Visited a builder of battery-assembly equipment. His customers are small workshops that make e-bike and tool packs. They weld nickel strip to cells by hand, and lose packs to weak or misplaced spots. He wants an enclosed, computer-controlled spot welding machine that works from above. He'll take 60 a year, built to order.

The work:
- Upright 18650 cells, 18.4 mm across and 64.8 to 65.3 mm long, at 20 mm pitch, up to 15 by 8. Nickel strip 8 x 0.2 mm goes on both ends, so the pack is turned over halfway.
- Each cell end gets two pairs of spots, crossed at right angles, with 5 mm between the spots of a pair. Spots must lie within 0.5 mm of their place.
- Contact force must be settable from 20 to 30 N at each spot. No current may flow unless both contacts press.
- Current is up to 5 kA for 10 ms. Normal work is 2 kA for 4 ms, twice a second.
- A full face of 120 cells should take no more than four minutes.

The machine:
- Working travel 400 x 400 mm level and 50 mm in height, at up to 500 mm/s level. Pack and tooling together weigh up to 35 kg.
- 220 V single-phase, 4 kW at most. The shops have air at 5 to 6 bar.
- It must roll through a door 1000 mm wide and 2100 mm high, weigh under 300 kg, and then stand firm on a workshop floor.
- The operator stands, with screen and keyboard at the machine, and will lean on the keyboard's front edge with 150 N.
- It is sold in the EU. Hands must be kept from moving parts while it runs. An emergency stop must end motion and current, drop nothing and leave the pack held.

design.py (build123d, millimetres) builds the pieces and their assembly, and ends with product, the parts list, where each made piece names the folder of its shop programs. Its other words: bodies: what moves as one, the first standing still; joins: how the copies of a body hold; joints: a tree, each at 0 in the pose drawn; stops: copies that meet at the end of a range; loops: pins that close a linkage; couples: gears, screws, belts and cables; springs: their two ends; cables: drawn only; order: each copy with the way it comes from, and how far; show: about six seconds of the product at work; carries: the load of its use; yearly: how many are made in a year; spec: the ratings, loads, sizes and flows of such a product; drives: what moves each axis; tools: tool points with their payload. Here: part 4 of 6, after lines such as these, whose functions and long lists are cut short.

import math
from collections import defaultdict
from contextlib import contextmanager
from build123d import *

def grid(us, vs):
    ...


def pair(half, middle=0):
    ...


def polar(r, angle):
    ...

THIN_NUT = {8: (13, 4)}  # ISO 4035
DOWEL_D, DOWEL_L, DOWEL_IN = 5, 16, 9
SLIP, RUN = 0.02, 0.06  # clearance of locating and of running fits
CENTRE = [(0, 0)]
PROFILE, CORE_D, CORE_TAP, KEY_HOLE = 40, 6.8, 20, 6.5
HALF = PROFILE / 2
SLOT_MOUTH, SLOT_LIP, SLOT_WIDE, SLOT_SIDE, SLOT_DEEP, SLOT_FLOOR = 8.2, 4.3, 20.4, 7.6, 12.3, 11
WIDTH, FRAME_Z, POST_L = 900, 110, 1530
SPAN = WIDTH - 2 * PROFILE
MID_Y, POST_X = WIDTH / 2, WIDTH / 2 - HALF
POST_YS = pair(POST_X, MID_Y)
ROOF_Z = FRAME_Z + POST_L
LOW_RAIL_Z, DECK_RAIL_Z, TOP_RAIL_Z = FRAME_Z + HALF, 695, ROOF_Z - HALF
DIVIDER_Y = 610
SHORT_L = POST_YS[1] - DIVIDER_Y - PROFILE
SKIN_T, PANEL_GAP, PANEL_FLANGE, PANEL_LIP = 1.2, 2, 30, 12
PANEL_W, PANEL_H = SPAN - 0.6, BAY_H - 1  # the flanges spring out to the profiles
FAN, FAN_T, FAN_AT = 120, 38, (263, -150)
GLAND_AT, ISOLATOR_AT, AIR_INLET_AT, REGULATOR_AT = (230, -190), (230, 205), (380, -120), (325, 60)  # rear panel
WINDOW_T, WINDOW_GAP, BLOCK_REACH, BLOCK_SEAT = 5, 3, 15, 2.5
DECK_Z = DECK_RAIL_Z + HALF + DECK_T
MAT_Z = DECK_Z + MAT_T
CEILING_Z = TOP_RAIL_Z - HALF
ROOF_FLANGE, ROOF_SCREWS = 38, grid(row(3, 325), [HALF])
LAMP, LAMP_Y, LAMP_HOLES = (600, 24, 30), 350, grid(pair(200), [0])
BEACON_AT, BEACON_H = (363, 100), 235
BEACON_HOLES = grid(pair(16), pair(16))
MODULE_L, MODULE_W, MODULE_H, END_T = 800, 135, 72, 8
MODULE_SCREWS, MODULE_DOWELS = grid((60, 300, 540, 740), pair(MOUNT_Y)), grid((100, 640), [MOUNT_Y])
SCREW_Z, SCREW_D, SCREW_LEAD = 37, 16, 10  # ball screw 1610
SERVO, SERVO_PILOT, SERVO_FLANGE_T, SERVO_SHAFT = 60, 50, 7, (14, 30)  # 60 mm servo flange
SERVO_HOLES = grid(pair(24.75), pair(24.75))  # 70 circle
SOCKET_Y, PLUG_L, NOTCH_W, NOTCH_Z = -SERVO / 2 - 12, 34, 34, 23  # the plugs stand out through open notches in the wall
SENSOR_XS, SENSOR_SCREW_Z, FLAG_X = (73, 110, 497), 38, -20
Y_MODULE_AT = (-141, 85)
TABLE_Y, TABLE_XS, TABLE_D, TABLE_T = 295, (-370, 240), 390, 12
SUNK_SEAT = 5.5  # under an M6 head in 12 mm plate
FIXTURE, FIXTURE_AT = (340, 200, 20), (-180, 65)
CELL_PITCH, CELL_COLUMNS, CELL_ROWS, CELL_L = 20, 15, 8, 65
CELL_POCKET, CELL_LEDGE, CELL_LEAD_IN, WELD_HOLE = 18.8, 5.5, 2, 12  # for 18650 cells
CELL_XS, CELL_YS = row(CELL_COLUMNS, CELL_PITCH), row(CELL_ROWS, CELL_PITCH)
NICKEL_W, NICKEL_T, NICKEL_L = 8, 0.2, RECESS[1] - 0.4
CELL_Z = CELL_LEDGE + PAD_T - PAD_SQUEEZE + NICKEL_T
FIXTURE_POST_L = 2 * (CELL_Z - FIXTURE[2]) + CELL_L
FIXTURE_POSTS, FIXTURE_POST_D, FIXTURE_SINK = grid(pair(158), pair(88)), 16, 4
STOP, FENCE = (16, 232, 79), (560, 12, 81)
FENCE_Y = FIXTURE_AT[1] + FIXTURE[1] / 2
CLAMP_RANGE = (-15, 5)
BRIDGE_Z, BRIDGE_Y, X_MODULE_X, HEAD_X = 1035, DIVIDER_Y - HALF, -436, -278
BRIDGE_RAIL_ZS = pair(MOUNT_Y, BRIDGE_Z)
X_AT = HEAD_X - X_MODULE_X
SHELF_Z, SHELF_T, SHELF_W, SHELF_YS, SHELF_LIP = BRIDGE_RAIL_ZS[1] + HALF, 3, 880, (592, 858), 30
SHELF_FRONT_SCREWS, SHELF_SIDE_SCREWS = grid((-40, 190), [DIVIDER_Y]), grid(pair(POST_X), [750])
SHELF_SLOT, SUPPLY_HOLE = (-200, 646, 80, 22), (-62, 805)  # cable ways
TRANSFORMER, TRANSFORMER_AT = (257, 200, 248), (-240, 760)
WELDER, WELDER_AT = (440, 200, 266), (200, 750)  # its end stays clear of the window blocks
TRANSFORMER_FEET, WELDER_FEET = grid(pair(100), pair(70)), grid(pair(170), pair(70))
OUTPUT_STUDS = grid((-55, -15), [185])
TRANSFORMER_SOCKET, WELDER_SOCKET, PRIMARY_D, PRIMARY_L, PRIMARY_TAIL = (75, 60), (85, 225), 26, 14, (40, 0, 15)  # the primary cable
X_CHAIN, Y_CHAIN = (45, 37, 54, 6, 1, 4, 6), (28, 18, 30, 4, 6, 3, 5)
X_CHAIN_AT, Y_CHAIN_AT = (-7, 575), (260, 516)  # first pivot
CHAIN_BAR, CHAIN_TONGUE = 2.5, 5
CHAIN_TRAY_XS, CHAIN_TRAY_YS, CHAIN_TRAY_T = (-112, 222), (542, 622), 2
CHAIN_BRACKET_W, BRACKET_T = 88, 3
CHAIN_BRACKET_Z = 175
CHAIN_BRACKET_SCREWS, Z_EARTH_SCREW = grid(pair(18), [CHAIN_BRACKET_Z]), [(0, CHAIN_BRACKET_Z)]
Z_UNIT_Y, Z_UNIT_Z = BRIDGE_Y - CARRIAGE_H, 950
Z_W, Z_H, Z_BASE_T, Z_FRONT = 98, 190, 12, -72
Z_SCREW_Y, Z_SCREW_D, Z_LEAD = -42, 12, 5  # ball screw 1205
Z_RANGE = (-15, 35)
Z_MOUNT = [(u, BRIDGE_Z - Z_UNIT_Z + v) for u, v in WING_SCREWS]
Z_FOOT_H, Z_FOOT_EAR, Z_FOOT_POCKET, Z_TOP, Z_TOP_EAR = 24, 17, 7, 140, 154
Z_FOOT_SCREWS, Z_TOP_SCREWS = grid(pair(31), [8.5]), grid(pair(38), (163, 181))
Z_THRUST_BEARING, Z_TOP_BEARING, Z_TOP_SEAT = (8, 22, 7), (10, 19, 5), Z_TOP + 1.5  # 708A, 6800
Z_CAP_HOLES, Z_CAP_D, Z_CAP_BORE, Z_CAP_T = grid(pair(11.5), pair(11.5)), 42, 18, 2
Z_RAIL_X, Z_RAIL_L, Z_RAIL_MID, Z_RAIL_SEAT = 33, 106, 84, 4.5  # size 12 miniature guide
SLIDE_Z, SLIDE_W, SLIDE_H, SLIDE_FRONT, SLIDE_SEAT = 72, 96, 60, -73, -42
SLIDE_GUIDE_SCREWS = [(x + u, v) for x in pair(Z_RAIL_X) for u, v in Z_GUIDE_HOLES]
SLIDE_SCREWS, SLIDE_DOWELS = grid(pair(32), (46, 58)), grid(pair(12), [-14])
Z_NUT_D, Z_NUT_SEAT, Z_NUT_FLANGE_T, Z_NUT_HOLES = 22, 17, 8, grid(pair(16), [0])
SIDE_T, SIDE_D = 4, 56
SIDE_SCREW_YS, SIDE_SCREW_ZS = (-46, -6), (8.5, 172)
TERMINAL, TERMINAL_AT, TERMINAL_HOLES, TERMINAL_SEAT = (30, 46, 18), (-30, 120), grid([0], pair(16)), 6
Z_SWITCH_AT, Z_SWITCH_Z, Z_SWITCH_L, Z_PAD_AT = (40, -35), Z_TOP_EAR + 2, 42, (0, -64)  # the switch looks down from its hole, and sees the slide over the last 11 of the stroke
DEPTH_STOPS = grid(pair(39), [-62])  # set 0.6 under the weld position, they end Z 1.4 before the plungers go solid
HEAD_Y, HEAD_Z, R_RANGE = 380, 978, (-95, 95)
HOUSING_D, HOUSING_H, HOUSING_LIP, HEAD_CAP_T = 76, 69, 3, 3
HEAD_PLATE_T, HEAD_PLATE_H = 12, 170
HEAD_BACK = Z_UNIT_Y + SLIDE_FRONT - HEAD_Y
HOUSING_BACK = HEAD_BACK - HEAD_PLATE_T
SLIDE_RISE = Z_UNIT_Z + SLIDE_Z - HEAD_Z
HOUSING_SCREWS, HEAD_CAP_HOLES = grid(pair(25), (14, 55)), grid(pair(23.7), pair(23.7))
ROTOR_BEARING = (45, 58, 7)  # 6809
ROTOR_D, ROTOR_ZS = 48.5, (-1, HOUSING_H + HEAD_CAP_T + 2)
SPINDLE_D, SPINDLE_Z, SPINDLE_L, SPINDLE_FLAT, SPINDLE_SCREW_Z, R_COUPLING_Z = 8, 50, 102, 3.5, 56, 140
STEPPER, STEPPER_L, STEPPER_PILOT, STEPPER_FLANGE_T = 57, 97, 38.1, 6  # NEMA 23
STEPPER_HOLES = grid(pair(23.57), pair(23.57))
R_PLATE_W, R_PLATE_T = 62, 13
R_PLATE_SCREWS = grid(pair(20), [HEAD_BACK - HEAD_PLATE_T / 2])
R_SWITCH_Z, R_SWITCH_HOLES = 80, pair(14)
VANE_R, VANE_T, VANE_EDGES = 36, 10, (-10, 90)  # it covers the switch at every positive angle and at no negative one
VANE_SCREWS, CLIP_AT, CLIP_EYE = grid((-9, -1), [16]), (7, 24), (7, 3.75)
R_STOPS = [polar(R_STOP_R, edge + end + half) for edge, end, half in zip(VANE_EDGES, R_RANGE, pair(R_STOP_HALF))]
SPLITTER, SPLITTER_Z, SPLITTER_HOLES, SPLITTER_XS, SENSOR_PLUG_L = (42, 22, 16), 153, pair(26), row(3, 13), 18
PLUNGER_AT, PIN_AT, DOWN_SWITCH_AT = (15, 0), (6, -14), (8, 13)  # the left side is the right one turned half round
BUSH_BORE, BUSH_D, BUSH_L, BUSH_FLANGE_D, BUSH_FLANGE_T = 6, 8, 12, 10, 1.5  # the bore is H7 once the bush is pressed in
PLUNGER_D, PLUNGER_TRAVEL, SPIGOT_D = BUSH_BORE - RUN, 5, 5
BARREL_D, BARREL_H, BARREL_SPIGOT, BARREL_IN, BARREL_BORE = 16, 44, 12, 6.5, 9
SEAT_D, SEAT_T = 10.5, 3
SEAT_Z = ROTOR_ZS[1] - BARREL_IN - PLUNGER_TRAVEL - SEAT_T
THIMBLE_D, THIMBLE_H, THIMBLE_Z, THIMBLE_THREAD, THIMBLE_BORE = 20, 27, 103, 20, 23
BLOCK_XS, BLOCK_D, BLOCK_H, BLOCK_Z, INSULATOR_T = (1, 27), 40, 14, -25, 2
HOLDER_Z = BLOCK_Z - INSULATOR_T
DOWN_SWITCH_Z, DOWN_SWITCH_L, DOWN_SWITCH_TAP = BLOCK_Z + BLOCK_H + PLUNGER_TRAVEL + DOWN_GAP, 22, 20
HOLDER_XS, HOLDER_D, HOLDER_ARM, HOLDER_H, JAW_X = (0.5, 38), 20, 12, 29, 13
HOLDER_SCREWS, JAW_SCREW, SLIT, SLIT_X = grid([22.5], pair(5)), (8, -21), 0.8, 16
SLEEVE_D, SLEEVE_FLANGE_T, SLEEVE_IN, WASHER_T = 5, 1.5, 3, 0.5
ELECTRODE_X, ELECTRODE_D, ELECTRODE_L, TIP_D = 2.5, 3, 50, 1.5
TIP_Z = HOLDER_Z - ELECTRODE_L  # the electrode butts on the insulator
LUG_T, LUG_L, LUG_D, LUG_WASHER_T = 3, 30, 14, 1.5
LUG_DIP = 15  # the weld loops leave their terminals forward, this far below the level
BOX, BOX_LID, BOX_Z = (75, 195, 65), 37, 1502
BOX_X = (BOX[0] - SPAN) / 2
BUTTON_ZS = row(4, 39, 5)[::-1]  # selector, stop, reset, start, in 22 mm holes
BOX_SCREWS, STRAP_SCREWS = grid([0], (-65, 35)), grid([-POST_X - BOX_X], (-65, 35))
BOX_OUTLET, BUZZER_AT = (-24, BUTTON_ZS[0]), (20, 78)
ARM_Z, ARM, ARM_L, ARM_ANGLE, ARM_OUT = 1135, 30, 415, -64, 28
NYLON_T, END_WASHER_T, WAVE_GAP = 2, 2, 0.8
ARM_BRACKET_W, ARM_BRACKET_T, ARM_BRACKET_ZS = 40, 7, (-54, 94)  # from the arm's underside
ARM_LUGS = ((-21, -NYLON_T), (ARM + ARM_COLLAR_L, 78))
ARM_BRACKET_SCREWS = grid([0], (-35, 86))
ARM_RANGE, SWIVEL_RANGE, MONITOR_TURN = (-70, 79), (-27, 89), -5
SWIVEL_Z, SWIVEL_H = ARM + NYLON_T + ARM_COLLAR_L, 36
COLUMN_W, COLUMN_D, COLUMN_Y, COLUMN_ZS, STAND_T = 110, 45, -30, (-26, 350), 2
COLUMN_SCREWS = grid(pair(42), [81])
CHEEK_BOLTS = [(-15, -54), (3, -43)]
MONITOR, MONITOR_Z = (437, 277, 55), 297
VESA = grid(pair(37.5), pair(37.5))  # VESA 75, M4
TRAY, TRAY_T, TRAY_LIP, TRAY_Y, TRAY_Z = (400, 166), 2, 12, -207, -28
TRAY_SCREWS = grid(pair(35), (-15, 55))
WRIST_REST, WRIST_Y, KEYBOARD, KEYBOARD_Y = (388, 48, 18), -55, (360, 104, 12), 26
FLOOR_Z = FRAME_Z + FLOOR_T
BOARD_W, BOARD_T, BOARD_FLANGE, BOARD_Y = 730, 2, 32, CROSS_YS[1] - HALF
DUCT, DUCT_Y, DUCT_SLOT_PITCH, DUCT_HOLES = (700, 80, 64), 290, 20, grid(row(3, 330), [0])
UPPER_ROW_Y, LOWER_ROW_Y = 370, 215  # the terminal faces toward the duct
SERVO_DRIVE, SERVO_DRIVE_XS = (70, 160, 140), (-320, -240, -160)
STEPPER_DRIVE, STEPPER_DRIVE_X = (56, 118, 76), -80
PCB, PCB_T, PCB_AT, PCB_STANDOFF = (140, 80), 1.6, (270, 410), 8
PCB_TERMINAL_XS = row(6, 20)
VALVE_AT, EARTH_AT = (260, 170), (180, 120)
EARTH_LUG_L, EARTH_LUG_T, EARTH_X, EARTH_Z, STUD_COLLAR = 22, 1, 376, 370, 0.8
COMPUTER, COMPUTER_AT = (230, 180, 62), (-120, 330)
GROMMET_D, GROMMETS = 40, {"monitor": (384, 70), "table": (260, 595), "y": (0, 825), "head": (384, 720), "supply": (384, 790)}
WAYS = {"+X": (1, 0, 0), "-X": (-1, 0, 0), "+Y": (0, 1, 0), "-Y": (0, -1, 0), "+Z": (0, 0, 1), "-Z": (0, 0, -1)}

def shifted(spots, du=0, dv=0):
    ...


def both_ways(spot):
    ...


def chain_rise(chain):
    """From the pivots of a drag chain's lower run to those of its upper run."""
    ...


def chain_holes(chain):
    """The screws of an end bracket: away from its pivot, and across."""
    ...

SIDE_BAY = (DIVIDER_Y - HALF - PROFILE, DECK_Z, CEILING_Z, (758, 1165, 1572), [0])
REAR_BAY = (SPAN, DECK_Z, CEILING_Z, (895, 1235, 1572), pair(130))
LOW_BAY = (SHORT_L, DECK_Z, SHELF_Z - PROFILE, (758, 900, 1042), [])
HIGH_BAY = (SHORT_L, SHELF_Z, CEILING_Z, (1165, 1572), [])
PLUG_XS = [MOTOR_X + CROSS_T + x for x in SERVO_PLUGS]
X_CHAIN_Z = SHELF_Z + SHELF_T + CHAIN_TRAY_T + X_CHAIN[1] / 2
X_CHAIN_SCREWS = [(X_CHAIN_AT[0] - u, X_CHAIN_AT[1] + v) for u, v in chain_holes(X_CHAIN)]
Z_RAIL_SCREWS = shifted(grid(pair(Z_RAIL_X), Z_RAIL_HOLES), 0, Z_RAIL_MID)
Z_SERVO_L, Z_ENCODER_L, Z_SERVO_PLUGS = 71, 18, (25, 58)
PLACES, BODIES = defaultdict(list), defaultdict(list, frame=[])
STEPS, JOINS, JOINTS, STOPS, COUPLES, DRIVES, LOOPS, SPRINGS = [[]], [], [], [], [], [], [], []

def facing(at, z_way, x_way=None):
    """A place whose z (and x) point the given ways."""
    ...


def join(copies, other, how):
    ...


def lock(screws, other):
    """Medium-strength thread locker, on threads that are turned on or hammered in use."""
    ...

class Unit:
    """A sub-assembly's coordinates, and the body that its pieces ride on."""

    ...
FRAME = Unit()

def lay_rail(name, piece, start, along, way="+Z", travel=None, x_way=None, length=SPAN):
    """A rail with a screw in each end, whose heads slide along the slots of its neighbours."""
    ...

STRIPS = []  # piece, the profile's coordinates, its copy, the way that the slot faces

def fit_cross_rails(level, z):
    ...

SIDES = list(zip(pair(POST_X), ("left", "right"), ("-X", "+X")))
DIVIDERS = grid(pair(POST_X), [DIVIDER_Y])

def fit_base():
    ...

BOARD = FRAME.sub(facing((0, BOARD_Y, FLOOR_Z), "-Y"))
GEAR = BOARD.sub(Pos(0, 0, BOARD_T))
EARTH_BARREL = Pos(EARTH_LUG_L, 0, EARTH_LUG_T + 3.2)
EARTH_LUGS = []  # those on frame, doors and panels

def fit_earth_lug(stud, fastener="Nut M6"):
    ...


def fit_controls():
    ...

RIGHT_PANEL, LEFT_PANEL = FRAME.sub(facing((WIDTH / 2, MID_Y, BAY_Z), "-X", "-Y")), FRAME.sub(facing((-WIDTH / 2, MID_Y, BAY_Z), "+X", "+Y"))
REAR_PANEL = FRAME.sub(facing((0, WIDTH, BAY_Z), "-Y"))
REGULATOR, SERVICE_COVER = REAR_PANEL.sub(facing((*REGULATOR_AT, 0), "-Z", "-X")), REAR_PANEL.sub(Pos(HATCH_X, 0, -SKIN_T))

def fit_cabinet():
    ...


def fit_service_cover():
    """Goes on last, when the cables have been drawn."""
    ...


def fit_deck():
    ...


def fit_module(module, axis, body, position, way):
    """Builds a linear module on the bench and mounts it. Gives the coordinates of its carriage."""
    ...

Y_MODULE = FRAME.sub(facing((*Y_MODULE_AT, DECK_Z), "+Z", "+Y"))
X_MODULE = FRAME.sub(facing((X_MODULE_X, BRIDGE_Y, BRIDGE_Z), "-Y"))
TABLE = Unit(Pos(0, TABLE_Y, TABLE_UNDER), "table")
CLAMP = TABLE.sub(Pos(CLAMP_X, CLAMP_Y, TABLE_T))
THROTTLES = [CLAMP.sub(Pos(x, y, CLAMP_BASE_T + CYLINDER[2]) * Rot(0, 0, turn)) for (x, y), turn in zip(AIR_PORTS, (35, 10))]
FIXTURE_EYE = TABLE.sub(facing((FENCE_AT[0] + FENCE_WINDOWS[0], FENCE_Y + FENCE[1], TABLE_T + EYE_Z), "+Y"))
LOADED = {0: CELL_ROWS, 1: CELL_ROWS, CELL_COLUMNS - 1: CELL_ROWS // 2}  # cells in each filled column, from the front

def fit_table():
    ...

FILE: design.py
def fit_fixture():
    pack = TABLE.sub(Pos(*FIXTURE_AT, TABLE_T)).joint("fixture", "slide", "fixture", (0, 0, 0), "-Y", range=[0, 400], comes_out=True, after={"clamp": CLAMP_RANGE[1]})
    top = 2 * FIXTURE[2] + FIXTURE_POST_L

    def lined_plate(side):
        plate = side.put("Fixture plate")
        join(side.put("Cell pad", Pos(0, 0, CELL_LEDGE)), plate, "glue")

    with pack.group("loaded fixture", "-Y", 500, aside={copy: [CLAMP_RANGE[1], 0, 0] for copy in BODIES["clamp"]}):
        lined_plate(pack)
        posts = pack.each("Fixture post", "+Z", FIXTURE_POSTS, top / 2)
        for screw, post in zip(pack.screws("Flange screw M6x12", "-Z", FIXTURE_POSTS, FIXTURE_SINK), posts):
            lock(screw, post)
        pack.each("Nickel strip", "+Z", [(CELL_XS[k], 0) for k in LOADED], CELL_Z - NICKEL_T)
        for k, count in LOADED.items():  # every second column stands on its buttons
            z, way = (top - CELL_Z, "-Z") if k % 2 else (CELL_Z, "+Z")
            pack.step([pack.copy("Cell", facing((CELL_XS[k], y, z), way)) for y in CELL_YS[:count]], "+Z", 70)
        pack.put("Ladder strip", Pos(CELL_XS[0] + CELL_PITCH / 2, 0, top - CELL_Z))
        pack.put("Nickel strip", Pos(CELL_XS[-1], 0, top - CELL_Z))
        with pack.group("top plate", "+Z", 60):
            lined_plate(pack.sub(facing((0, 0, top), "-Z")))
        pack.screws("Flange screw M6x12", "+Z", FIXTURE_POSTS, top - FIXTURE_SINK)


def fit_bridge():
    for z, level in zip(BRIDGE_RAIL_ZS, ("lower", "upper")):
        lay_rail(f"{level} bridge rail", "Rail", (-SPAN / 2, DIVIDER_Y, z), "+X")
    for x, side, way in SIDES:
        STRIPS.append(("Short strip", *lay_rail(f"{side} short rail", "Short rail", (x, DIVIDER_Y + HALF, BRIDGE_RAIL_ZS[1]), "+Y", length=SHORT_L), way))
    X_MODULE.slot_nuts("+Z", MODULE_SCREWS, 0, "+X")
    fit_module(X_MODULE, "x", "carriage", X_AT, "+Z")


Z_UNIT = Unit(Pos(HEAD_X, Z_UNIT_Y, Z_UNIT_Z), "carriage")
Z_MOTOR = Z_UNIT.sub(facing((0, Z_SCREW_Y, Z_H), "-Z", "+Y"))
TERMINALS = [Z_UNIT.sub(facing((side * (Z_W / 2 + SIDE_T), *TERMINAL_AT), way, x_way)) for side, way, x_way in ((1, "+X", "+Y"), (-1, "-X", "-Y"))]
Z_EARTH = Z_UNIT.sub(facing((0, BRACKET_T, CHAIN_BRACKET_Z), "+Y", "+Z"))
LUG_SEAT = TERMINAL[2] + THIN_NUT[8][1]  # a nut squeezes the two lugs, so no laminate lies in the clamped joint
UPPER_LUGS = [terminal.sub(Pos(0, 0, LUG_SEAT) * Rot(0, 0, 90)) for terminal in TERMINALS]
LOWER_LUGS = [terminal.sub(Pos(0, 0, LUG_SEAT + LUG_T) * Rot(0, 0, turn)) for terminal, turn in zip(TERMINALS, (LUG_DIP - 180, -LUG_DIP))]


def fit_z_unit():
    slide = Z_UNIT.joint("z", "slide", "z slide", (0, Z_SCREW_Y, SLIDE_Z), "+Z", range=list(Z_RANGE)).sub(Pos(0, 0, SLIDE_Z))
    screw = Z_UNIT.joint("z screw", "hinge", "z screw", (0, Z_SCREW_Y, Z_FOOT_H), "+Z")

    def on_axis(z, up="+Z"):
        return facing((0, Z_SCREW_Y, z), up)

    with Z_UNIT.group("z unit", "-Y", 100):
        Z_UNIT.put("Z base")
        guides = [slide.copy("Z guide", facing((x, -Z_BASE_T, 0), "-Y", "+Z")) for x in pair(Z_RAIL_X)]
        for x, guide in zip(pair(Z_RAIL_X), guides):
            Z_UNIT.step([Z_UNIT.copy("Z rail", facing((x, -Z_BASE_T, Z_RAIL_MID), "-Y", "+Z")), guide], "-Y", 40)
        for below, shift in zip((False, True), Z_RANGE):  # the guides are pushed to the other end
            spots = [(x, z) for x, z in Z_RAIL_SCREWS if (z < Z_RAIL_MID) == below]
            Z_UNIT.screws("Cap screw M3x12", "-Y", spots, -Z_BASE_T - Z_RAIL_SEAT, aside={guide: [0, 0, shift] for guide in guides})
        with Z_UNIT.group("z screw set", "-Y", 90):
            shaft, nut = Z_UNIT.step([screw.copy("Z ball screw", on_axis(0)), slide.copy("Z ball nut", on_axis(Z_NUT_SEAT))], "+Z", 60)
            body = slide.put("Z slide", way="-Z", travel=150)
            slide.screws("Cap screw M4x16", "+Z", shifted(Z_NUT_HOLES, 0, Z_SCREW_Y), Z_NUT_SEAT + Z_NUT_FLANGE_T)
            join(slide.each("Dowel 5x16", "-Y", SLIDE_DOWELS, SLIDE_FRONT + DOWEL_IN), body, "press")
            with Z_UNIT.group("z thrust bearings", "-Z", 50):
                foot = Z_UNIT.put("Z foot block")
                for k in (1, 0):
                    Z_UNIT.bearing("708", on_axis(Z_FOOT_POCKET + k * Z_THRUST_BEARING[2]), screw.body, "-Z")
                Z_UNIT.put("Z thrust cap", on_axis(Z_FOOT_POCKET, "-Z"), "-Z")
                Z_UNIT.screws("Button screw M3x8", "-Z", shifted(Z_CAP_HOLES, 0, Z_SCREW_Y), Z_FOOT_POCKET - Z_CAP_T)
                join(Z_UNIT.put("Z pad", facing((*Z_PAD_AT, Z_FOOT_H), "-Z")), foot, "glue")
            screw.put("Locknut M8", on_axis(Z_FOOT_POCKET, "-Z"), "-Z")
            with Z_UNIT.group("z top block", "+Z", 60):
                top = Z_UNIT.put("Z top block")
                join(Z_UNIT.put("Z pad", Pos(*Z_PAD_AT, Z_TOP), "-Z"), top, "glue")
            join(Z_UNIT.bearing("6800", on_axis(Z_TOP_SEAT), screw.body, "+Z")[0], shaft, "press")
            coupling = screw.put("Coupling", on_axis(Z_TOP + 7))
        Z_UNIT.screws("Cap screw M5x16", "+Y", Z_FOOT_SCREWS + Z_TOP_SCREWS, -Z_BASE_T / 2)
        slide.each("Cap screw M3x20", "-Y", SLIDE_GUIDE_SCREWS, SLIDE_SEAT, 60)
        motor, rotor, _ = Z_MOTOR.step([Z_MOTOR.copy("Z servo"), Z_MOTOR.sub(body=screw.body).copy("Z servo rotor"), Z_MOTOR.copy("Z encoder")], "-Z", 60)
        Z_MOTOR.each("Cap screw M5x16", "-Z", SERVO_HOLES, -SERVO_FLANGE_T, 110)
        join([shaft, rotor], coupling, "clamp")
        Z_UNIT.put("Chain bracket", facing((0, 0, 0), "+Y", "-X"), "+Y")
        Z_UNIT.screws("Button screw M5x12", "+Y", CHAIN_BRACKET_SCREWS, BRACKET_T)
        fit_earth_lug(Z_EARTH, "Button screw M6x16")
        for x, way, terminal in zip((Z_W / 2, -Z_W / 2 - SIDE_T), ("+X", "-X"), TERMINALS):
            Z_UNIT.put("Z side plate", facing((x, 0, 0), "+X", "+Y"), way)
            Z_UNIT.screws("Button screw M4x10", way, grid(SIDE_SCREW_YS, SIDE_SCREW_ZS), math.copysign(Z_W / 2 + SIDE_T, x))
            terminal.put("Lead insulator")
            terminal.screws("Button screw M4x10", "+Z", TERMINAL_HOLES, TERMINAL_SEAT)
    Z_UNIT.screws("Cap screw M6x16", "-Y", Z_MOUNT, -SUNK_SEAT)
    depth_stops = Z_UNIT.screws("Set screw M8x25", "-Z", DEPTH_STOPS, SLIDE_Z + Z_RANGE[0] - SLIDE_H / 2 - 25)
    Z_UNIT.each("Thin nut M8", "+Z", DEPTH_STOPS, Z_FOOT_EAR, 12, then="-Y")
    STOPS.append({"joint": "z", "at": Z_RANGE[0], "between": [body, depth_stops[0]]})
    Z_UNIT.put("Z home switch", Pos(*Z_SWITCH_AT, Z_SWITCH_Z), travel=70)
    Z_UNIT.each("Thin nut M8x1", "+Z", [Z_SWITCH_AT], Z_H)
    COUPLES.append({"follows": screw.body, "drive": "z", "ratio": -360 / Z_LEAD, "between": [shaft, nut], "unit": True})
    # 0.64 N m, 3000 rpm, lead 5, 90 %; on the way down the drive's current limit holds it to 200 N
    DRIVES.append({"joint": "z", "by": [motor, rotor], "rated": 720, "peak": 2160, "speed": 250, "brake": True})


HEAD = Unit(Pos(HEAD_X, HEAD_Y, HEAD_Z), "z slide")
R_MOTOR = HEAD.sub(facing((0, 0, HEAD_PLATE_H + R_PLATE_T), "-Z", "+Y"))
LEAD_CLIP = HEAD.sub(Pos(*CLIP_AT, ROTOR_ZS[1] + VANE_T), "head")
PLUNGERS = [HEAD.sub(Rot(0, 0, turn), f"{side} plunger") for turn, side in ((0, "right"), (180, "left"))]
HOLDER_LUGS = [plunger.sub(facing((HOLDER_XS[1], 0, HOLDER_Z - HOLDER_ARM / 2), "+X", way)) for plunger, way in zip(PLUNGERS, ("-Y", "+Y"))]  # both point forward


def fit_bushes(plunger, rotor):
    """Each is pressed in up to its flange. Gives the one that the plunger rests on."""
    half = plunger.sub(body="head")
    lower = half.each("Bush", "-Z", (PLUNGER_AT, PIN_AT), ROTOR_ZS[0], 30)
    upper = half.put("Bush", Pos(*PLUNGER_AT, SEAT_Z - BUSH_FLANGE_T))
    join([*lower, upper], rotor, "press")
    lock(half.put("Down switch", Pos(*DOWN_SWITCH_AT, DOWN_SWITCH_Z), "-Z"), rotor)
    return upper


def fit_plunger(plunger, rotor, bush):
    guide, rod = plunger.sub(Pos(*PLUNGER_AT), "head"), plunger.sub(Pos(*PLUNGER_AT))
    with rod.group(plunger.body, "+Z", 110):
        stem = rod.put("Plunger", Pos(0, 0, BLOCK_Z))
        collar = rod.put("Spring seat", Pos(0, 0, SEAT_Z))
        lock(collar, stem)
    with plunger.group(f"{plunger.body} block", "-Z", 60):
        carrier = plunger.put("Plunger block", Pos(0, 0, BLOCK_Z))
        join(plunger.put("Guide pin", Pos(*PIN_AT, BLOCK_Z)), carrier, "press")
    lock(rod.screws("Set screw M4x8", "+X", [(0, BLOCK_Z + BLOCK_H / 2)], (SPIGOT_D - SLIP) / 2 + 8), carrier)
    plunger.put("Insulator", Pos(0, 0, HOLDER_Z), "-Z")
    holder = plunger.put("Electrode holder", Pos(0, 0, HOLDER_Z), "-Z")
    plunger.step([plunger.copy("Insulating sleeve", Pos(*spot, HOLDER_Z - HOLDER_ARM)) for spot in HOLDER_SCREWS], "-Z", 40)
    plunger.each("Washer M3", "-Z", HOLDER_SCREWS, HOLDER_Z - HOLDER_ARM - SLEEVE_FLANGE_T)
    lock(plunger.screws("Cap screw M3x25", "-Z", HOLDER_SCREWS, HOLDER_Z - HOLDER_ARM - SLEEVE_FLANGE_T - WASHER_T), carrier)
    join(plunger.put("Electrode", Pos(ELECTRODE_X, 0, TIP_Z), "-Z"), holder, "clamp")
    front, jaw = HEAD.sub(body=plunger.body), [(JAW_SCREW[0] * plunger.way("+X")[0], HOLDER_Z + JAW_SCREW[1])]
    front.screws("Cap screw M4x25", "-Y", jaw, -HOLDER_D / 2)
    front.each("Nut M4", "+Y", jaw, HOLDER_D / 2, 20)
    barrel = guide.put("Barrel", Pos(0, 0, ROTOR_ZS[1]))
    lock(barrel, rotor)
    spring = guide.put("Spring", Pos(0, 0, SEAT_Z + SEAT_T), travel=70)
    name = plunger.body.replace("plunger", "thimble")
    thimble = guide.sub(body=name).put("Thimble", Pos(0, 0, THIMBLE_Z), travel=40)
    turns_in, turns_out = THIMBLE_Z + THIMBLE_THREAD - ROTOR_ZS[1] - BARREL_H, R_COUPLING_Z - THIMBLE_Z - THIMBLE_H  # captive under the coupling
    guide.joint(name, "screw", name, (0, 0, THIMBLE_Z + 5), "+Z", pitch=1, range=[-360 * turns_in, 360 * turns_out], holds_by=[spring, thimble])
    guide.joint(plunger.body, "slide", plunger.body, (0, 0, 0), "+Z", range=[0, PLUNGER_TRAVEL])
    STOPS.extend([{"joint": plunger.body, "at": 0, "between": [collar, bush]}, {"joint": plunger.body, "at": PLUNGER_TRAVEL, "between": [collar, barrel]}])
    SPRINGS.append({"copy": spring, "from": [plunger.body, rod.at(0, 0, SEAT_Z + SEAT_T)], "to": [name, guide.at(0, 0, THIMBLE_Z + THIMBLE_BORE)]})


def fit_head():
    turning = HEAD.joint("r", "hinge", "head", (0, 0, HOUSING_H / 2), "+Z", range=list(R_RANGE))
    with HEAD.group("head", "-Y", 100):
        HEAD.put("Head plate")
        for piece, z, xs in (("R home switch", R_SWITCH_Z, R_SWITCH_HOLES), ("Sensor splitter", SPLITTER_Z, SPLITTER_HOLES)):
            HEAD.each(piece, "-Y", [(0, z)], HOUSING_BACK)
            HEAD.screws("Cap screw M3x8", "-Y", grid(xs, [z]), HOUSING_BACK - 3)
        with HEAD.group("rotary unit", "-Y", 60):
            HEAD.put("Head housing")
            with HEAD.group("rotor", "+Z", 90):
                rotor = turning.put("Rotor")
                spindle = turning.put("Spindle", Pos(0, 0, SPINDLE_Z))
                lock(turning.screws("Set screw M4x16", "+Y", [(0, SPINDLE_SCREW_Z)], SPINDLE_FLAT + 16), rotor)
                lower, _ = HEAD.bearing("6809", Pos(0, 0, HOUSING_LIP), "head", "-Z")
                HEAD.put("Bearing spacer", Pos(0, 0, HOUSING_LIP + ROTOR_BEARING[2]), travel=150)
                upper, _ = HEAD.bearing("6809", Pos(0, 0, HOUSING_H - ROTOR_BEARING[2]), "head", "+Z", 100)
                join([lower, upper], rotor, "press")
            HEAD.put("Head cap", Pos(0, 0, HOUSING_H), travel=100)
            HEAD.screws("Button screw M3x8", "+Z", HEAD_CAP_HOLES, HOUSING_H + HEAD_CAP_T)
            stops = HEAD.screws("Cap screw M4x12", "+Z", R_STOPS, HOUSING_H + HEAD_CAP_T)
            vane = turning.put("Vane", Pos(0, 0, ROTOR_ZS[1]), travel=100)
            lock(turning.screws("Cap screw M3x16", "+Z", VANE_SCREWS, ROTOR_ZS[1] + VANE_T), rotor)
            STOPS.extend({"joint": "r", "at": end, "between": [vane, stop]} for end, stop in zip(R_RANGE, stops))
            LEAD_CLIP.put("Lead clip")
            LEAD_CLIP.screws("Cap screw M3x8", "+Z", CENTRE, 2)
            for plunger, bush in zip(PLUNGERS, [fit_bushes(plunger, rotor) for plunger in PLUNGERS]):
                fit_plunger(plunger, rotor, bush)
            coupling = turning.put("R coupling", Pos(0, 0, R_COUPLING_Z))
        HEAD.screws("Cap screw M5x16", "+Y", HOUSING_SCREWS, HEAD_BACK - HEAD_PLATE_T / 2)
        HEAD.put("Stepper plate", Pos(0, 0, HEAD_PLATE_H))
        HEAD.screws("Cap screw M5x16", "+Z", R_PLATE_SCREWS, HEAD_PLATE_H + 7)
        motor = R_MOTOR.step([R_MOTOR.copy("Stepper"), R_MOTOR.sub(body="head").copy("Stepper rotor")], "-Z", 60)
        R_MOTOR.each("Cap screw M4x16", "-Z", STEPPER_HOLES, -STEPPER_FLANGE_T, 115)
        join([spindle, motor[1]], coupling, "clamp")
    HEAD.screws("Cap screw M5x25", "-Y", shifted(SLIDE_SCREWS, 0, SLIDE_RISE), HOUSING_BACK)
    DRIVES.append({"joint": "r", "by": motor, "rated": 1.2, "peak": 2, "speed": 360})


TRANSFORMER_CASE, WELDER_CASE = (FRAME.sub(Pos(*spot, SHELF_Z + SHELF_T)) for spot in (TRANSFORMER_AT, WELDER_AT))
OUTPUT_LUGS = [TRANSFORMER_CASE.sub(facing((TRANSFORMER[0] / 2 + 6, *spot), "+X", "-Z")) for spot in OUTPUT_STUDS]
PRIMARY_PLUGS = [TRANSFORMER_CASE.sub(facing((TRANSFORMER[0] / 2 + PRIMARY_L, *TRANSFORMER_SOCKET), "+X", "+Z")),
                 WELDER_CASE.sub(facing((-WELDER[0] / 2 - PRIMARY_L, *WELDER_SOCKET), "-X", "-Z"))]


def fit_shelf():
    FRAME.slot_nuts("+Z", SHELF_FRONT_SCREWS, SHELF_Z, "+X")
    FRAME.slot_nuts("+Z", SHELF_SIDE_SCREWS, SHELF_Z, "+Y")
    shelf = FRAME.put("Shelf", Pos(0, 0, SHELF_Z))
    tray = FRAME.sub(Pos(0, 0, SHELF_Z + SHELF_T))
    with tray.group("chain tray", "+Z", 60):
        tray.clinch_nuts(4, X_CHAIN_SCREWS, tray.put("Chain tray"))
    FRAME.screws("Button screw M6x12", "+Z", SHELF_SIDE_SCREWS, SHELF_Z + SHELF_T)
    FRAME.screws("Button screw M6x16", "+Z", SHELF_FRONT_SCREWS, SHELF_Z + SHELF_T + CHAIN_TRAY_T)
    join(FRAME.each("Grommet", "+Z", [SUPPLY_HOLE], SHELF_Z + SHELF_T), shelf, "press")
    join(FRAME.each("Oval grommet", "+Z", [SHELF_SLOT[:2]], SHELF_Z + SHELF_T), shelf, "press")


def fit_weld_supply():
    for case, piece, feet, way in ((TRANSFORMER_CASE, "Weld transformer", TRANSFORMER_FEET, [0, 300, 0]), (WELDER_CASE, "Weld controller", WELDER_FEET, [520, 0, 0])):
        STEPS[-1].append({"put": [case.copy(piece)], "path": [[0, 0, 10], way]})  # through the bays of the rear window and the right high one
        case.each("Button screw M6x12", "-Z", feet, -SHELF_T, 60)
        for lug in OUTPUT_LUGS if case is TRANSFORMER_CASE else []:
            lug.put("Lug M8", travel=20)
            lug.screws("Cap screw M8x16", "+Z", CENTRE, LUG_T)
    for plug in PRIMARY_PLUGS:
        plug.step([plug.copy("Primary plug")], "+Z", PRIMARY_L + 2, then="-Y")
    for upper, lower, holder in zip(UPPER_LUGS, LOWER_LUGS, HOLDER_LUGS):
        upper.put("Thin nut M8", Pos(0, 0, -THIN_NUT[8][1]), travel=20)
        upper.put("Lug M8", travel=20)
        lower.put("Lug M8", travel=20)
        lower.screws("Cap screw M8x25", "+Z", CENTRE, LUG_T)
        holder.put("Lug M6", travel=20)
        holder.put("Lug washer", Pos(0, 0, LUG_T), travel=20)
        holder.screws("Cap screw M6x12", "+Z", CENTRE, LUG_T + LUG_WASHER_T)


def chain_turns(chain, shift=0, stretch=0):
    """The angle at each pivot, with the bend moved on by `shift` links and spread over `stretch` more."""
    lower, bend, upper = chain[4:]
    start, length = lower + shift - stretch / 2, bend + stretch
    return [180 / length * max(0, min(k + 0.5, start + length) - max(k - 0.5, start)) for k in range(lower + bend + upper + 1)]


def chain_pivots(chain, turns):
    """x, z and the following link's heading at each pivot."""
    pivots = [(0, 0, turns[0])]
    for turn in turns[1:]:
        x, z, heading = pivots[-1]
        pivots.append((x + chain[0] * math.cos(math.radians(heading)), z + chain[0] * math.sin(math.radians(heading)), heading + turn))
    return pivots


def chain_pose(axis, chain, pull):
    """How the links roll when the moving end is pushed toward the bend by `pull`."""
    rest = chain_turns(chain)
    x0, z0, _ = chain_pivots(chain, rest)[-1]
    shift = stretch = 0
    for _ in range(40):
        x, z, _ = chain_pivots(chain, chain_turns(chain, shift, stretch))[-1]
        shift, stretch = shift + (x0 + pull - x) / 2 / chain[0], stretch + (z0 - z) / chain[0]
    return {f"{axis} chain {k}": round(a - b, 3) for k, (a, b) in enumerate(zip(chain_turns(chain, shift, stretch)[:-1], rest), 1)}


def fit_chain(axis, chain, place, body, screw):
    """Lays a drag chain, and gives the coordinates of its links from the fixed end to the moving one."""
    name, turns = axis.upper() + " chain", chain_turns(chain)
    links = [FRAME.sub(place * Pos(-chain[0], 0, 0))]
    links[0].put(f"{name} foot", travel=30)
    links[0].screws(screw, "+Z", [(chain[0] - u, v) for u, v in chain_holes(chain)], CHAIN_BAR - chain[1] / 2)
    for k, ((x, z, heading), turn) in enumerate(zip(chain_pivots(chain, turns), turns), 1):
        link = Unit(place * Pos(x, 0, z) * Rot(0, -heading, 0), links[-1].body)
        if k < len(turns):
            links.append(link.joint(f"{axis} chain {k}", "hinge", f"{axis} link {k}", (0, 0, 0), "-Y", range=[-turn, 180 / chain[5] + 2 - turn], limp=True))
        else:
            LOOPS.append({"between": [link.body, body], "at": link.at(0, 0, 0), "axis": link.way("-Y")})
            links.append(link.sub(body=body))
        STEPS[-1].append({"put": [links[-1].copy(f"{name} link" if k < len(turns) else f"{name} end")], "in_place": "opened"})
    links[-1].screws("Button screw M4x8", "-Z", chain_holes(chain), -chain[1] / 2 - BRACKET_T)
    for bracket, way in ((links[0], "+Z"), (links[-1], "+X")):
        bracket.put(f"{axis.upper()} cable clamp", Pos(chain[0] / 2, 0, 0), way, 12 if way == "+Z" else 100)
    return links


def fit_window(piece, bay, middle, inward, x_way):
    wide, low, high, sides, tops = bay
    pane = FRAME.sub(facing((*middle, low), inward, x_way))
    blocks = [(-wide / 2, z - low, 0) for z in sides] + [(wide / 2, z - low, 180) for z in sides] + [(x, high - low, -90) for x in tops]
    for x, y, turn in blocks:
        holder = pane.sub(Pos(x, y, HALF) * Rot(0, 0, turn))
        holder.slot_nuts("+X", CENTRE, 0, "+Y")
        holder.put("Window block", way="-Z")
        holder.each("Button screw M6x12", "+X", CENTRE, BLOCK_SEAT, then="-Z")
    pane.put(piece, way="-Z")
    pane.screws("Button screw M5x12", "-Z", [tuple((Pos(x, y) * Rot(0, 0, turn) * Pos(BLOCK_REACH, 0)).position)[:2] for x, y, turn in blocks], 0)


def fit_hood():
    fit_cross_rails("top", TOP_RAIL_Z)
    for x, side, way in SIDES:
        STRIPS.append(("Rail strip", *lay_rail(f"{side} top rail", "Side rail", (x, PROFILE, TOP_RAIL_Z), "+Y", x_way="-X"), way))
    FRAME.screws("Cap screw M8x45", "+Z", DIVIDERS, ROOF_Z - SLOT_DEEP)
    roof, edges = FRAME.sub(facing((0, MID_Y, ROOF_Z), "-Z")), ((1, "-X", "+Y"), (-1, "+X", "+Y"), (1, "-Y", "+X"), (-1, "+Y", "+X"))
    for end, way, slot in edges:
        roof.slot_nuts(way, ROOF_SCREWS, end * SPAN / 2, slot)
    with FRAME.group("roof", "+Z", 80):
        roof.put("Roof")
        beacon = FRAME.sub(Pos(*BEACON_AT, ROOF_Z))
        beacon.step([beacon.copy("Beacon"), beacon.copy("Beacon lens")], "+Z", 40)
        beacon.screws("Button screw M4x10", "-Z", BEACON_HOLES, -SKIN_T)
        lamp = roof.sub(Pos(0, MID_Y - LAMP_Y, SKIN_T))
        lamp.put("Work light")
        lamp.screws("Button screw M4x10", "-Z", LAMP_HOLES, -SKIN_T)
    for end, way, _ in edges:
        roof.screws("Button screw M6x12", way, ROOF_SCREWS, end * (PANEL_W / 2 - SKIN_T), then="+Z")
    front, rear = PROFILE + SIDE_BAY[0] / 2, DIVIDER_Y + HALF + SHORT_L / 2
    fit_window("Left window", SIDE_BAY, (-WIDTH / 2, front), "+X", "+Y")
    fit_window("Left low window", LOW_BAY, (-WIDTH / 2, rear), "+X", "+Y")
    fit_window("Left high window", HIGH_BAY, (-WIDTH / 2, rear), "+X", "+Y")
    fit_window("Right window", SIDE_BAY, (WIDTH / 2, front), "-X", "-Y")
    fit_window("Right low window", LOW_BAY, (WIDTH / 2, rear), "-X", "-Y")
    fit_window("Right high window", HIGH_BAY, (WIDTH / 2, rear), "-X", "-Y")
    fit_window("Rear window", REAR_BAY, (0, WIDTH), "-Y", "+X")
    for piece, profile, copy, way in STRIPS:
        out, along = Vector(WAYS[way]), Vector(profile.way("+Z"))
        join(FRAME.put(piece, Location(Plane(profile.place.position + out * HALF, x_dir=out.cross(along), z_dir=along)), way, 20), copy, "snap")
    for k, cap in enumerate(FRAME.each("Post cap", "+Z", grid(pair(POST_X), POST_YS), ROOF_Z), 1):
        join(cap, f"Post-{k}", "press")


BUTTON_BOX = FRAME.sub(facing((BOX_X, PROFILE, BOX_Z), "-Y"))


def fit_button_box():
    BUTTON_BOX.slot_nuts("-Z", STRAP_SCREWS, 0, "+Y")
    BUTTON_BOX.put("Box strap", Pos(0, 0, -BRACKET_T), "-Z")
    BUTTON_BOX.screws("Button screw M6x12", "-Z", STRAP_SCREWS, -BRACKET_T)
    with BUTTON_BOX.group("button box", "+Z", 100):
        BUTTON_BOX.step([BUTTON_BOX.copy("Box base"), BUTTON_BOX.copy("Box lid")], "+Z", 60)
        BUTTON_BOX.each("Buzzer", "-Z", [BUZZER_AT], 0)
        for z, name in zip(BUTTON_ZS, ("Selector", "Stop", "Reset", "Start")):
            hole = BUTTON_BOX.sub(Pos(0, z, BOX[2]))
            kind, travel = ("hinge", [-90, 0]) if name == "Selector" else ("slide", [0, 4])
            cap = hole.joint(f"{name.lower()} button", kind, f"{name.lower()} cap", (0, 0, 0), "-Z", range=travel)
            hole.step([hole.copy(f"{name} switch"), cap.copy(f"{name} cap")], "+Z", 60)
    BUTTON_BOX.screws("Cap screw M4x12", "-Z", BOX_SCREWS, -BRACKET_T)


ARM_ROOT = FRAME.sub(Pos(POST_X, -ARM_OUT, ARM_Z))
SWING = ARM_ROOT.sub(Rot(0, 0, ARM_ANGLE), "monitor arm")
STAND = SWING.sub(Pos(ARM_L, 0, 0) * Rot(0, 0, MONITOR_TURN - ARM_ANGLE), "monitor")


def fit_pivot_screw(pivot, face, pin):
    """The screw is set to squeeze the wave washer, and locked. Gives the washer that rubs."""
    washer, = pivot.each("End washer", "-Z", CENTRE, face)
    pivot.each("Wave washer", "-Z", CENTRE, face - END_WASHER_T)
    lock(pivot.screws("Button screw M8x20", "-Z", CENTRE, face - END_WASHER_T - WAVE_GAP), pin)
    return washer

def fit_monitor():
    post = ARM_ROOT.sub(Pos(0, ARM_OUT, 0))
    post.slot_nuts("-Y", ARM_BRACKET_SCREWS, 0, "+Z")
    bracket = post.put("Arm bracket", way="-Y")
    post.screws("Button screw M6x16", "-Y", ARM_BRACKET_SCREWS, -ARM_BRACKET_T)
    ARM_ROOT.put("Nylon washer", Pos(0, 0, -NYLON_T), "-Y")
    arm = SWING.put("Monitor arm", way="+X")
    pin = ARM_ROOT.put("Root pin", travel=120)
    fit_pivot_screw(ARM_ROOT, ARM_LUGS[0][0], pin)
    ARM_ROOT.joint("arm swing", "hinge", SWING.body, (0, 0, ARM / 2), "+Z", range=list(ARM_RANGE), holds_by=[pin, arm])
    STOPS.append({"joint": "arm swing", "at": ARM_RANGE[0], "between": [arm, bracket]})
    STAND.put("Nylon washer", Pos(0, 0, ARM))
    with STAND.group("monitor stand", "+Z", 40, then="-Y"):
        swivel = STAND.put("Swivel block", Pos(0, 0, SWIVEL_Z))
        pin = STAND.put("Swivel pin", way="-Z")
        join(pin, swivel, "press")
        column = STAND.sub(facing((0, COLUMN_Y, 0), "+Y", "-X"))
        column.put("Column", way="-Z")
        column.screws("Pan screw M6x12", "-Z", COLUMN_SCREWS, 0)
        STAND.put("Tray bracket", facing((0, 0, TRAY_Z), "-Z", "-X"), "-Y")
        for side, out, inward in ((1, "+X", "-X"), (-1, "-X", "+X")):
            STAND.screws("Button screw M5x12", out, CHEEK_BOLTS, side * (COLUMN_W / 2 + STAND_T))
            STAND.each("Nut M5", inward, CHEEK_BOLTS, side * (COLUMN_W / 2 - STAND_T), 20)
        tray = STAND.sub(Pos(0, TRAY_Y, TRAY_Z))
        sheet = tray.put("Keyboard tray")
        tray.screws("Button screw M4x8", "+Z", TRAY_SCREWS, TRAY_T)
        tray.each("Nut M4", "-Z", TRAY_SCREWS, -STAND_T)
        join(tray.put("Wrist rest", Pos(0, WRIST_Y, TRAY_T)), sheet, "glue")
        STAND.put("Monitor", Pos(0, COLUMN_Y, MONITOR_Z), "-Y")
        column.screws("Button screw M4x10", "+Z", shifted(VESA, 0, MONITOR_Z), STAND_T)
    washer = fit_pivot_screw(STAND, 0, pin)
    SWING.joint("monitor swivel", "hinge", STAND.body, (ARM_L, 0, ARM / 2), "+Z", range=list(SWIVEL_RANGE), holds_by=[washer, arm])
    join(tray.put("Keyboard", Pos(0, KEYBOARD_Y, TRAY_T)), sheet, "rests")


fit_base()
fit_controls()
fit_cabinet()
fit_deck()
fit_table()
Y_LINKS = fit_chain("y", Y_CHAIN, Pos(*Y_CHAIN_AT, MAT_Z + Y_CHAIN[1] / 2) * Rot(0, 0, -90), "table", "Button screw M4x10")
fit_bridge()
fit_shelf()
fit_z_unit()
fit_head()
fit_weld_supply()
X_LINKS = fit_chain("x", X_CHAIN, Pos(*X_CHAIN_AT, X_CHAIN_Z), "carriage", "Button screw M4x8")
fit_button_box()
fit_hood()
fit_monitor()
fit_service_cover()
fit_fixture()

# ---------------------------------------------------------------- cables and air tubes
CABLES, LANES, ENTRIES = [], [], defaultdict(list)
BEND = 3.3  # least radius, in diameters
POWER, SIGNAL, SENSOR, WELD_LEAD, MAINS, TUBE = 7, 6, 2.5, 14, 9, 4


def cable(d, *way, finish="black rubber"):
    """Leads a cable along its way, rounds the corners, and pierces the cable entry where it passes the deck."""
    for (_, start, _), (_, end, _) in zip(way, way[1:]):
        if (start.Z > MAT_Z) != (end.Z > MAT_Z):
            name, (x, y) = min(GROMMETS.items(), key=lambda entry: math.dist(entry[1], (end.X, end.Y)))
            ENTRIES[name].append(((end.X - x, end.Y - y), d))
    through = []
    for k, (body, spot, heading) in enumerate(way):
        before, after = spot - way[max(k - 1, 0)][1], way[min(k + 1, len(way) - 1)][1] - spot
        if heading or k in (0, len(way) - 1):
            through.append((body, spot, heading or (before + after).normalized()))
        else:
            tangent = BEND * d * math.tan(math.radians(before.get_angle(after)) / 2)
            through += [(body, spot + leg.normalized() * tangent * side, leg.normalized()) for leg, side in ((before, -1), (after, 1))]
    apart = [stop for stop, last in zip(through, [None] + through) if not last or (stop[1] - last[1]).length > 1]
    CABLES.append({"d": d, "finish": finish, "through": [[body, [round(v, 2) for v in spot], [round(v, 3) for v in heading]] for body, spot, heading in apart]})


def lane(depth=None):
    """The next lane of the wire duct: y and z on the mounting board."""
    LANES.append((DUCT_Y + (len(LANES) % 5 - 2) * 8, depth or 22 + len(LANES) // 5 % 5 * 8))
    return LANES[-1]


def to_terminal(terminal, y, z):
    """From a lane through a slot of the duct to a terminal: (x, row)."""
    return [BOARD.via(terminal[0], y, z), BOARD.via(*terminal, z)]


def through_duct(x, y, terminal, depth=None):
    """From beside the mounting board into the duct's right end, and on to a terminal."""
    high, deep = lane(depth)
    return [FRAME.via(x, y, FLOOR_Z + high), BOARD.via(x, high, deep), *to_terminal(terminal, high, deep)]


def link_up(d, first, second, depth=None, finish="grey rubber"):
    y, z = lane(depth)
    way = [*to_terminal(first, y, z)[::-1], *to_terminal(second, y, z)]
    cable(d, *way[::3 if first[0] == second[0] else 1], finish=finish)


def upper(x):
    return x, UPPER_ROW_Y


def lower(x):
    return x, LOWER_ROW_Y


def in_grommet(name):
    """The places of the cables in a grommet of the deck, on a spiral from its middle."""
    for k in range(1, 20):
        yield shifted([polar(4.2 * math.sqrt(k), 137.5 * k)], *GROMMETS[name])[0]


def along_chain(links, chain, across, inward):
    """Through a drag chain from its moving end to its foot."""
    return [link.via(chain[0] / 2, across, inward, "-X") for link in links[::-1]]


HEAD_HOLE, SUPPLY_WAY, Y_HOLE = in_grommet("head"), in_grommet("supply"), in_grommet("y")
BOARD_IN, BOARD_SIGNALS, BOARD_BRAKE, BOARD_CLOSE, BOARD_OPEN, BOARD_TRIGGER = [(PCB_AT[0] + x, UPPER_ROW_Y + 6) for x in PCB_TERMINAL_XS]
BOARD_DEPTH = BOARD_T + PCB_STANDOFF + PCB_T + 2.2
SWITCHED = lower(-160)  # behind both contactors


def wire_cabinet():
    gland, isolator, inlet = (REAR_PANEL.sub(Pos(*spot)) for spot in (GLAND_AT, ISOLATOR_AT, AIR_INLET_AT))
    cable(10, FRAME.via(100, WIDTH + 70, 5), FRAME.via(GLAND_AT[0], WIDTH + 70, 5), gland.via(0, 0, -70), gland.via(0, 0, 48), isolator.via(0, -27, 48))
    cable(MAINS, isolator.via(24, 0, 45), REAR_PANEL.via(395, ISOLATOR_AT[1], 45), *through_duct(395, WIDTH - 45, lower(-340)))
    for first, second in ((-320, -260), (-280, 0), (0, -220), (-240, -180)):
        link_up(POWER, lower(first), lower(second))  # breaker, filter, terminals, first and second contactor
    for d, first, second in ((SIGNAL, 20, -80), (SIGNAL, -40, 80), (5, 80, -220), (5, -240, -180), (4, 100, -120)):
        link_up(d, lower(first), lower(second))  # 24 V: supply, terminals, both contactors, safety relay
    for x in (-220, -180):
        link_up(4, lower(-140), lower(x))  # coil and mirror contact of each contactor
    for x in SERVO_DRIVE_XS:
        link_up(SIGNAL, SWITCHED, upper(x))
        link_up(4, lower(-120), upper(x))  # safe torque off
    link_up(5, SWITCHED, upper(STEPPER_DRIVE_X - 20))
    for x in (*SERVO_DRIVE_XS, STEPPER_DRIVE_X):
        link_up(5, upper(0), upper(x + 20))  # pulse, direction, alarm
    link_up(4, lower(100), upper(160))
    link_up(4, lower(-120), upper(140))  # the safety relay reports its state
    link_up(4, lower(-120), BOARD_IN, BOARD_DEPTH)
    link_up(4, upper(160), BOARD_SIGNALS, BOARD_DEPTH)
    y = DUCT_Y + 16  # the down switches' signals go on to the relays in the trigger's line
    cable(4, *to_terminal(upper(80), y, BOARD_DEPTH)[::-1], *to_terminal((BOARD_SIGNALS[0] + 4.2, BOARD_SIGNALS[1]), y, BOARD_DEPTH), finish="grey rubber")
    y, z = lane()
    cable(4, *to_terminal(lower(120), y, z)[::-1], BOARD.via(EARTH_AT[0], y, z), BOARD.via(EARTH_AT[0], LOWER_ROW_Y, z, "-Y"),
          GEAR.via(EARTH_AT[0], EARTH_AT[1] + EARTH_LUG_L, 4.2, "-Y"), finish="green rubber")
    for lug in EARTH_LUGS:
        x, y, z = lug.at(25, 0, 64)
        aside = [FRAME.via(EARTH_X, y, z)] * (abs(x) < BOARD_W / 2)
        cable(4, lug.via(0, 0, 0), lug.via(25, 0, 0), FRAME.via(x, y, z), *aside, *through_duct(EARTH_X if aside else x, y, lower(120)), finish="green rubber")
    for terminal, side in ((BOARD_CLOSE, -1), (BOARD_OPEN, 1)):
        (y, z), coil = lane(BOARD_DEPTH), VALVE_AT[1] + 55 * side
        cable(4, *to_terminal(terminal, y, z)[::-1], *to_terminal((VALVE_AT[0] - 50 + 10 * side, coil), y, z), BOARD.via(VALVE_AT[0] - 11, coil, z))
    fan = RIGHT_PANEL.sub(Pos(*FAN_AT, SKIN_T))
    cable(4, fan.via(0, 0, FAN_T), fan.via(0, 0, 60), *through_duct(*fan.at(0, 0, 60)[:2], lower(80)))
    for d, y, terminal in ((SIGNAL, 70, lower(40)), (5, 50, upper(20))):  # the computer's mains and network
        cable(d, FRAME.via(COMPUTER_AT[0] + COMPUTER[0] / 2, COMPUTER_AT[1] + y, FLOOR_Z + 15), FRAME.via(385, COMPUTER_AT[1] + y, FLOOR_Z + 15), *through_duct(385, COMPUTER_AT[1] + y, terminal))
    blue, port = "#2a6fc9 plastic", VALVE_AT[1] - 20
    cable(6, REGULATOR.via(-20, 0, 25), REGULATOR.via(REGULATOR_AT[0] - AIR_INLET_AT[0], 0, 25), inlet.via(0, 0, -45), inlet.via(0, 0, -16), finish=blue)
    cable(6, inlet.via(0, 0, 12), inlet.via(0, 0, 60), *[GEAR.via(AIR_INLET_AT[0], port, z) for z in (-60, 25)], GEAR.via(VALVE_AT[0] + 20, port, 25), finish=blue)


def wire_modules():
    plug, sensor_y, sensor_z = SOCKET_Y - PLUG_L, -MODULE_W / 2 - 7, SENSOR_SCREW_Z - 10
    for d, x, place in zip((POWER, SIGNAL), PLUG_XS, (0, 20)):
        hx, hy = next(Y_HOLE)
        down = through_duct(385, hy, upper(SERVO_DRIVE_XS[1] + place))
        cable(d, Y_MODULE.via(x, plug, SCREW_Z), Y_MODULE.via(x, plug - 15, SCREW_Z), FRAME.via(hx, hy, DECK_Z + SCREW_Z), FRAME.via(hx, hy, down[0][1].Z), *down)
        hx, hy = next(HEAD_HOLE)
        cable(d, X_MODULE.via(x, plug, SCREW_Z), X_MODULE.via(x, plug - 26, SCREW_Z), FRAME.via(hx, hy, BRIDGE_Z + plug - 26), *through_duct(hx, hy, upper(SERVO_DRIVE_XS[0] + place)))
    for k, x in enumerate(SENSOR_XS):
        hx, hy = next(Y_HOLE)
        down, z = through_duct(385, hy, upper(40)), 13 + 3 * k
        cable(SENSOR, Y_MODULE.via(x, sensor_y, sensor_z), Y_MODULE.via(x, sensor_y, z), Y_MODULE.via(hy - Y_MODULE_AT[1], sensor_y, z),
              FRAME.via(hx, hy, DECK_Z + z), FRAME.via(hx, hy, down[0][1].Z), *down)
        hx, hy = next(HEAD_HOLE)
        behind = -PROFILE - 10 - 3 * k
        cable(SENSOR, X_MODULE.via(x, sensor_y, sensor_z), X_MODULE.via(x, sensor_y, behind), X_MODULE.via(x, -40, behind), X_MODULE.via(hx - X_MODULE_X, -40, behind),
              FRAME.via(hx, hy, BRIDGE_Z - 40), *through_duct(hx, hy, upper(60)))


def wire_table():
    x, hole = GROMMETS["table"]
    run = MAT_Z + Y_CHAIN[1]
    turn = Y_LINKS[-1].sub(Pos(Y_CHAIN[0] + 26, 0, 0))
    for throttle, across, y in zip(THROTTLES, (-5, 0), pair(6, hole)):
        cable(TUBE, throttle.via(20, 0, 7.5, "+X"), TABLE.via(165, FENCE_Y - across, TABLE_T + FENCE[2] + 6, (1, 0.6, 0)), TABLE.via(232, 222, 62 + across, (0.5, 0.45, -1)),
              turn.via(0, across, -16, "+Z"), *along_chain(Y_LINKS, Y_CHAIN, across, 0), FRAME.via(x, y, run), FRAME.via(x, y, FLOOR_Z + VALVE_AT[1] + 42))
    y, z = lane(BOARD_Y - hole)
    cable(SENSOR, FIXTURE_EYE.via(0, 0, 21), FIXTURE_EYE.via(0, 0, 40), TABLE.via(215, 225, 40, (1, 0.3, -0.2)), turn.via(0, 5, -16, "+Z"),
          *along_chain(Y_LINKS, Y_CHAIN, 5, 0), FRAME.via(x, hole, run), BOARD.via(x, y, z), *to_terminal(upper(40), y, z))


def from_head(d, way, x, across, inward, terminal, depth=None, finish="black rubber"):
    """A cable that comes up beside the Z unit at x, through the X chain, under the shelf and down to the cabinet."""
    hx, hy = next(HEAD_HOLE)
    y, slot, under = X_CHAIN_AT[1] + across, SHELF_SLOT[0] + 1.5 * across, SHELF_Z - 50 + across
    cable(d, *way, Z_UNIT.via(x, y - Z_UNIT_Y, X_CHAIN_Z + chain_rise(X_CHAIN) - inward - Z_UNIT_Z), *along_chain(X_LINKS, X_CHAIN, across, inward),
          FRAME.via(slot, y, X_CHAIN_Z + inward), FRAME.via(slot, SHELF_SLOT[1], X_CHAIN_Z + inward), FRAME.via(slot, SHELF_SLOT[1], under),
          FRAME.via(hx, SHELF_SLOT[1], under), FRAME.via(hx, hy, under), *through_duct(hx, hy, terminal, depth), finish=finish)


def wire_head():
    barrel = (LUG_L, 0, LUG_D / 2 + 0.2)
    for d, u, z, across, inward, terminal, depth in ((POWER, -4, Z_SERVO_PLUGS[0], -16, 8, upper(SERVO_DRIVE_XS[2]), None), (4, 5, Z_SERVO_PLUGS[0], 18, -6, BOARD_BRAKE, BOARD_DEPTH),
                                                     (SIGNAL, 0, Z_SERVO_PLUGS[1], -8, 8, upper(SERVO_DRIVE_XS[2] + 20), None)):
        from_head(d, [Z_MOTOR.via(u, SOCKET_Y, -z), Z_MOTOR.via(u, SOCKET_Y - 26, -z)], SOCKET_Y - 26, across, inward, terminal, depth)
    earth_lug = Z_EARTH.sub(EARTH_BARREL)
    from_head(4, [earth_lug.via(0, 0, 0), earth_lug.via(16, 0, 0), earth_lug.via(16, -60, 0)], -60, -18, -6, lower(120), finish="green rubber")

    def slack(x):  # a standing loop takes up the Z stroke
        return [HEAD.via(x, 36, 225, "+Z"), Z_UNIT.via(x, -58, 335, "+Y")]

    for d, y, across, place in ((5, -6, -1, 0), (5, 6, 6, 20)):
        from_head(d, [R_MOTOR.via(y, -STEPPER / 2 - 5, -48), R_MOTOR.via(y, -52, -48), HEAD.via(-52, y - 6, 190), HEAD.via(-52, 36, 190), *slack(-52)], -52, across, 8, upper(STEPPER_DRIVE_X + place))
    turning, plug_y, plug_z = HEAD.sub(body="head"), HOUSING_BACK - SPLITTER[2] / 2, SPLITTER_Z - SPLITTER[1] / 2 - SENSOR_PLUG_L
    # As far as the clip the down switches' leads turn with the barrels; from there a bow to the splitter takes up R.
    to_clip = ([turning.via(17, 18, 95, (1, 0.6, 0))], [turning.via(-5.5, -1, 96, "+Y"), turning.via(10, 15, 99, (1, 0.3, 0))])
    for spot, way, side, x in zip(both_ways(DOWN_SWITCH_AT), to_clip, pair(SENSOR / 2), SPLITTER_XS):
        cable(SENSOR, turning.via(*spot, DOWN_SWITCH_Z + DOWN_SWITCH_L), turning.via(*spot, 84, "+Z"), *way, turning.via(23, 24, 92 + side, (0, 1, -0.7)),
              *[LEAD_CLIP.via(u, CLIP_EYE[0], CLIP_EYE[1] + side, "-X") for u in (5, -5)], HEAD.via(-32, 33, 98 + 2 * side, "+Z"),
              HEAD.via(x - 9, plug_y - 2, plug_z - 13, (1, 0, 0.3)), HEAD.via(x, plug_y, plug_z, "+Z"))
    cable(SENSOR, HEAD.via(4, HOUSING_BACK - 4, R_SWITCH_Z + 6, "+Z"), HEAD.via(SPLITTER_XS[2], plug_y, plug_z, "+Z"))
    trunk = [HEAD.via(x, plug_y, SPLITTER_Z + SPLITTER[1] / 2) for x in (-(SPLITTER[0] + SENSOR_PLUG_L) / 2, -46)]
    from_head(4.5, [*trunk, *slack(-46)], -46, 12, 8, upper(80))
    home = [Z_UNIT.via(*Z_SWITCH_AT, Z_SWITCH_Z + Z_SWITCH_L + SENSOR_PLUG_L), Z_UNIT.via(*Z_SWITCH_AT, 286), Z_UNIT.via(-48, Z_SWITCH_AT[1], 286)]
    from_head(SENSOR, home, -48, 17, 8, upper(80))
    run, weld_y = X_CHAIN_Z - 6, 8
    drops = ([Z_UNIT.via(32, 48, 269, (0.05, 0.2, 1)), Z_UNIT.via(64, 0, 212, (-0.5, 0.75, 0.5))], [Z_UNIT.via(-52, 56, 268, (0.4, 0.5, 0.8))])
    for output, lug, drop, across, first in zip(OUTPUT_LUGS, UPPER_LUGS, drops, pair(weld_y), (1, 0)):
        x, y, _ = output.at(*barrel)
        cable(WELD_LEAD, lug.via(*barrel, "+X"), *drop[::-1], *along_chain(X_LINKS, X_CHAIN, across, -6)[first:], FRAME.via(x, X_CHAIN_AT[1] + across, run), FRAME.via(x, y, run), output.via(*barrel))
    # Each loop is 375 long, and bends on 3.5 diameters or more as R turns over the work.
    loops = ([HEAD.via(54, -84, -39, (0.3, -1, -0.05)), HEAD.via(77, -137, 8, (0.3, 0, 1)), HEAD.via(87, -85, 57, (0, 1, 0.05)), HEAD.via(85, 0, 65, (0, 1, 0.2))],
             [HEAD.via(-44, -84, -39, (0, -1, -0.05)), HEAD.via(-54, -137, 8, (-0.3, 0, 1)), HEAD.via(-76, -85, 56, (-0.25, 1, 0.05)), HEAD.via(-85, 0, 65, (0, 1, 0.2))])
    for holder, lug, loop in zip(HOLDER_LUGS, LOWER_LUGS, loops):
        cable(WELD_LEAD, holder.via(*barrel, "+X"), *loop, lug.via(*barrel, "-X"))


def from_roof(d, way, k, terminal):
    """Under the roof to the rear right corner, and down behind the shelf."""
    (hx, hy), x, y = next(SUPPLY_WAY), 378 - 4 * k, way[-1][1].Y
    cable(d, *way, FRAME.via(x, y + 40 * (k > 4), ROOF_Z - 18), FRAME.via(x, 820, ROOF_Z - 18), FRAME.via(x, 868, CEILING_Z - 30),
          FRAME.via(x, 868, MAT_Z + 30), FRAME.via(hx, hy, MAT_Z + 30), *through_duct(hx, hy, terminal))
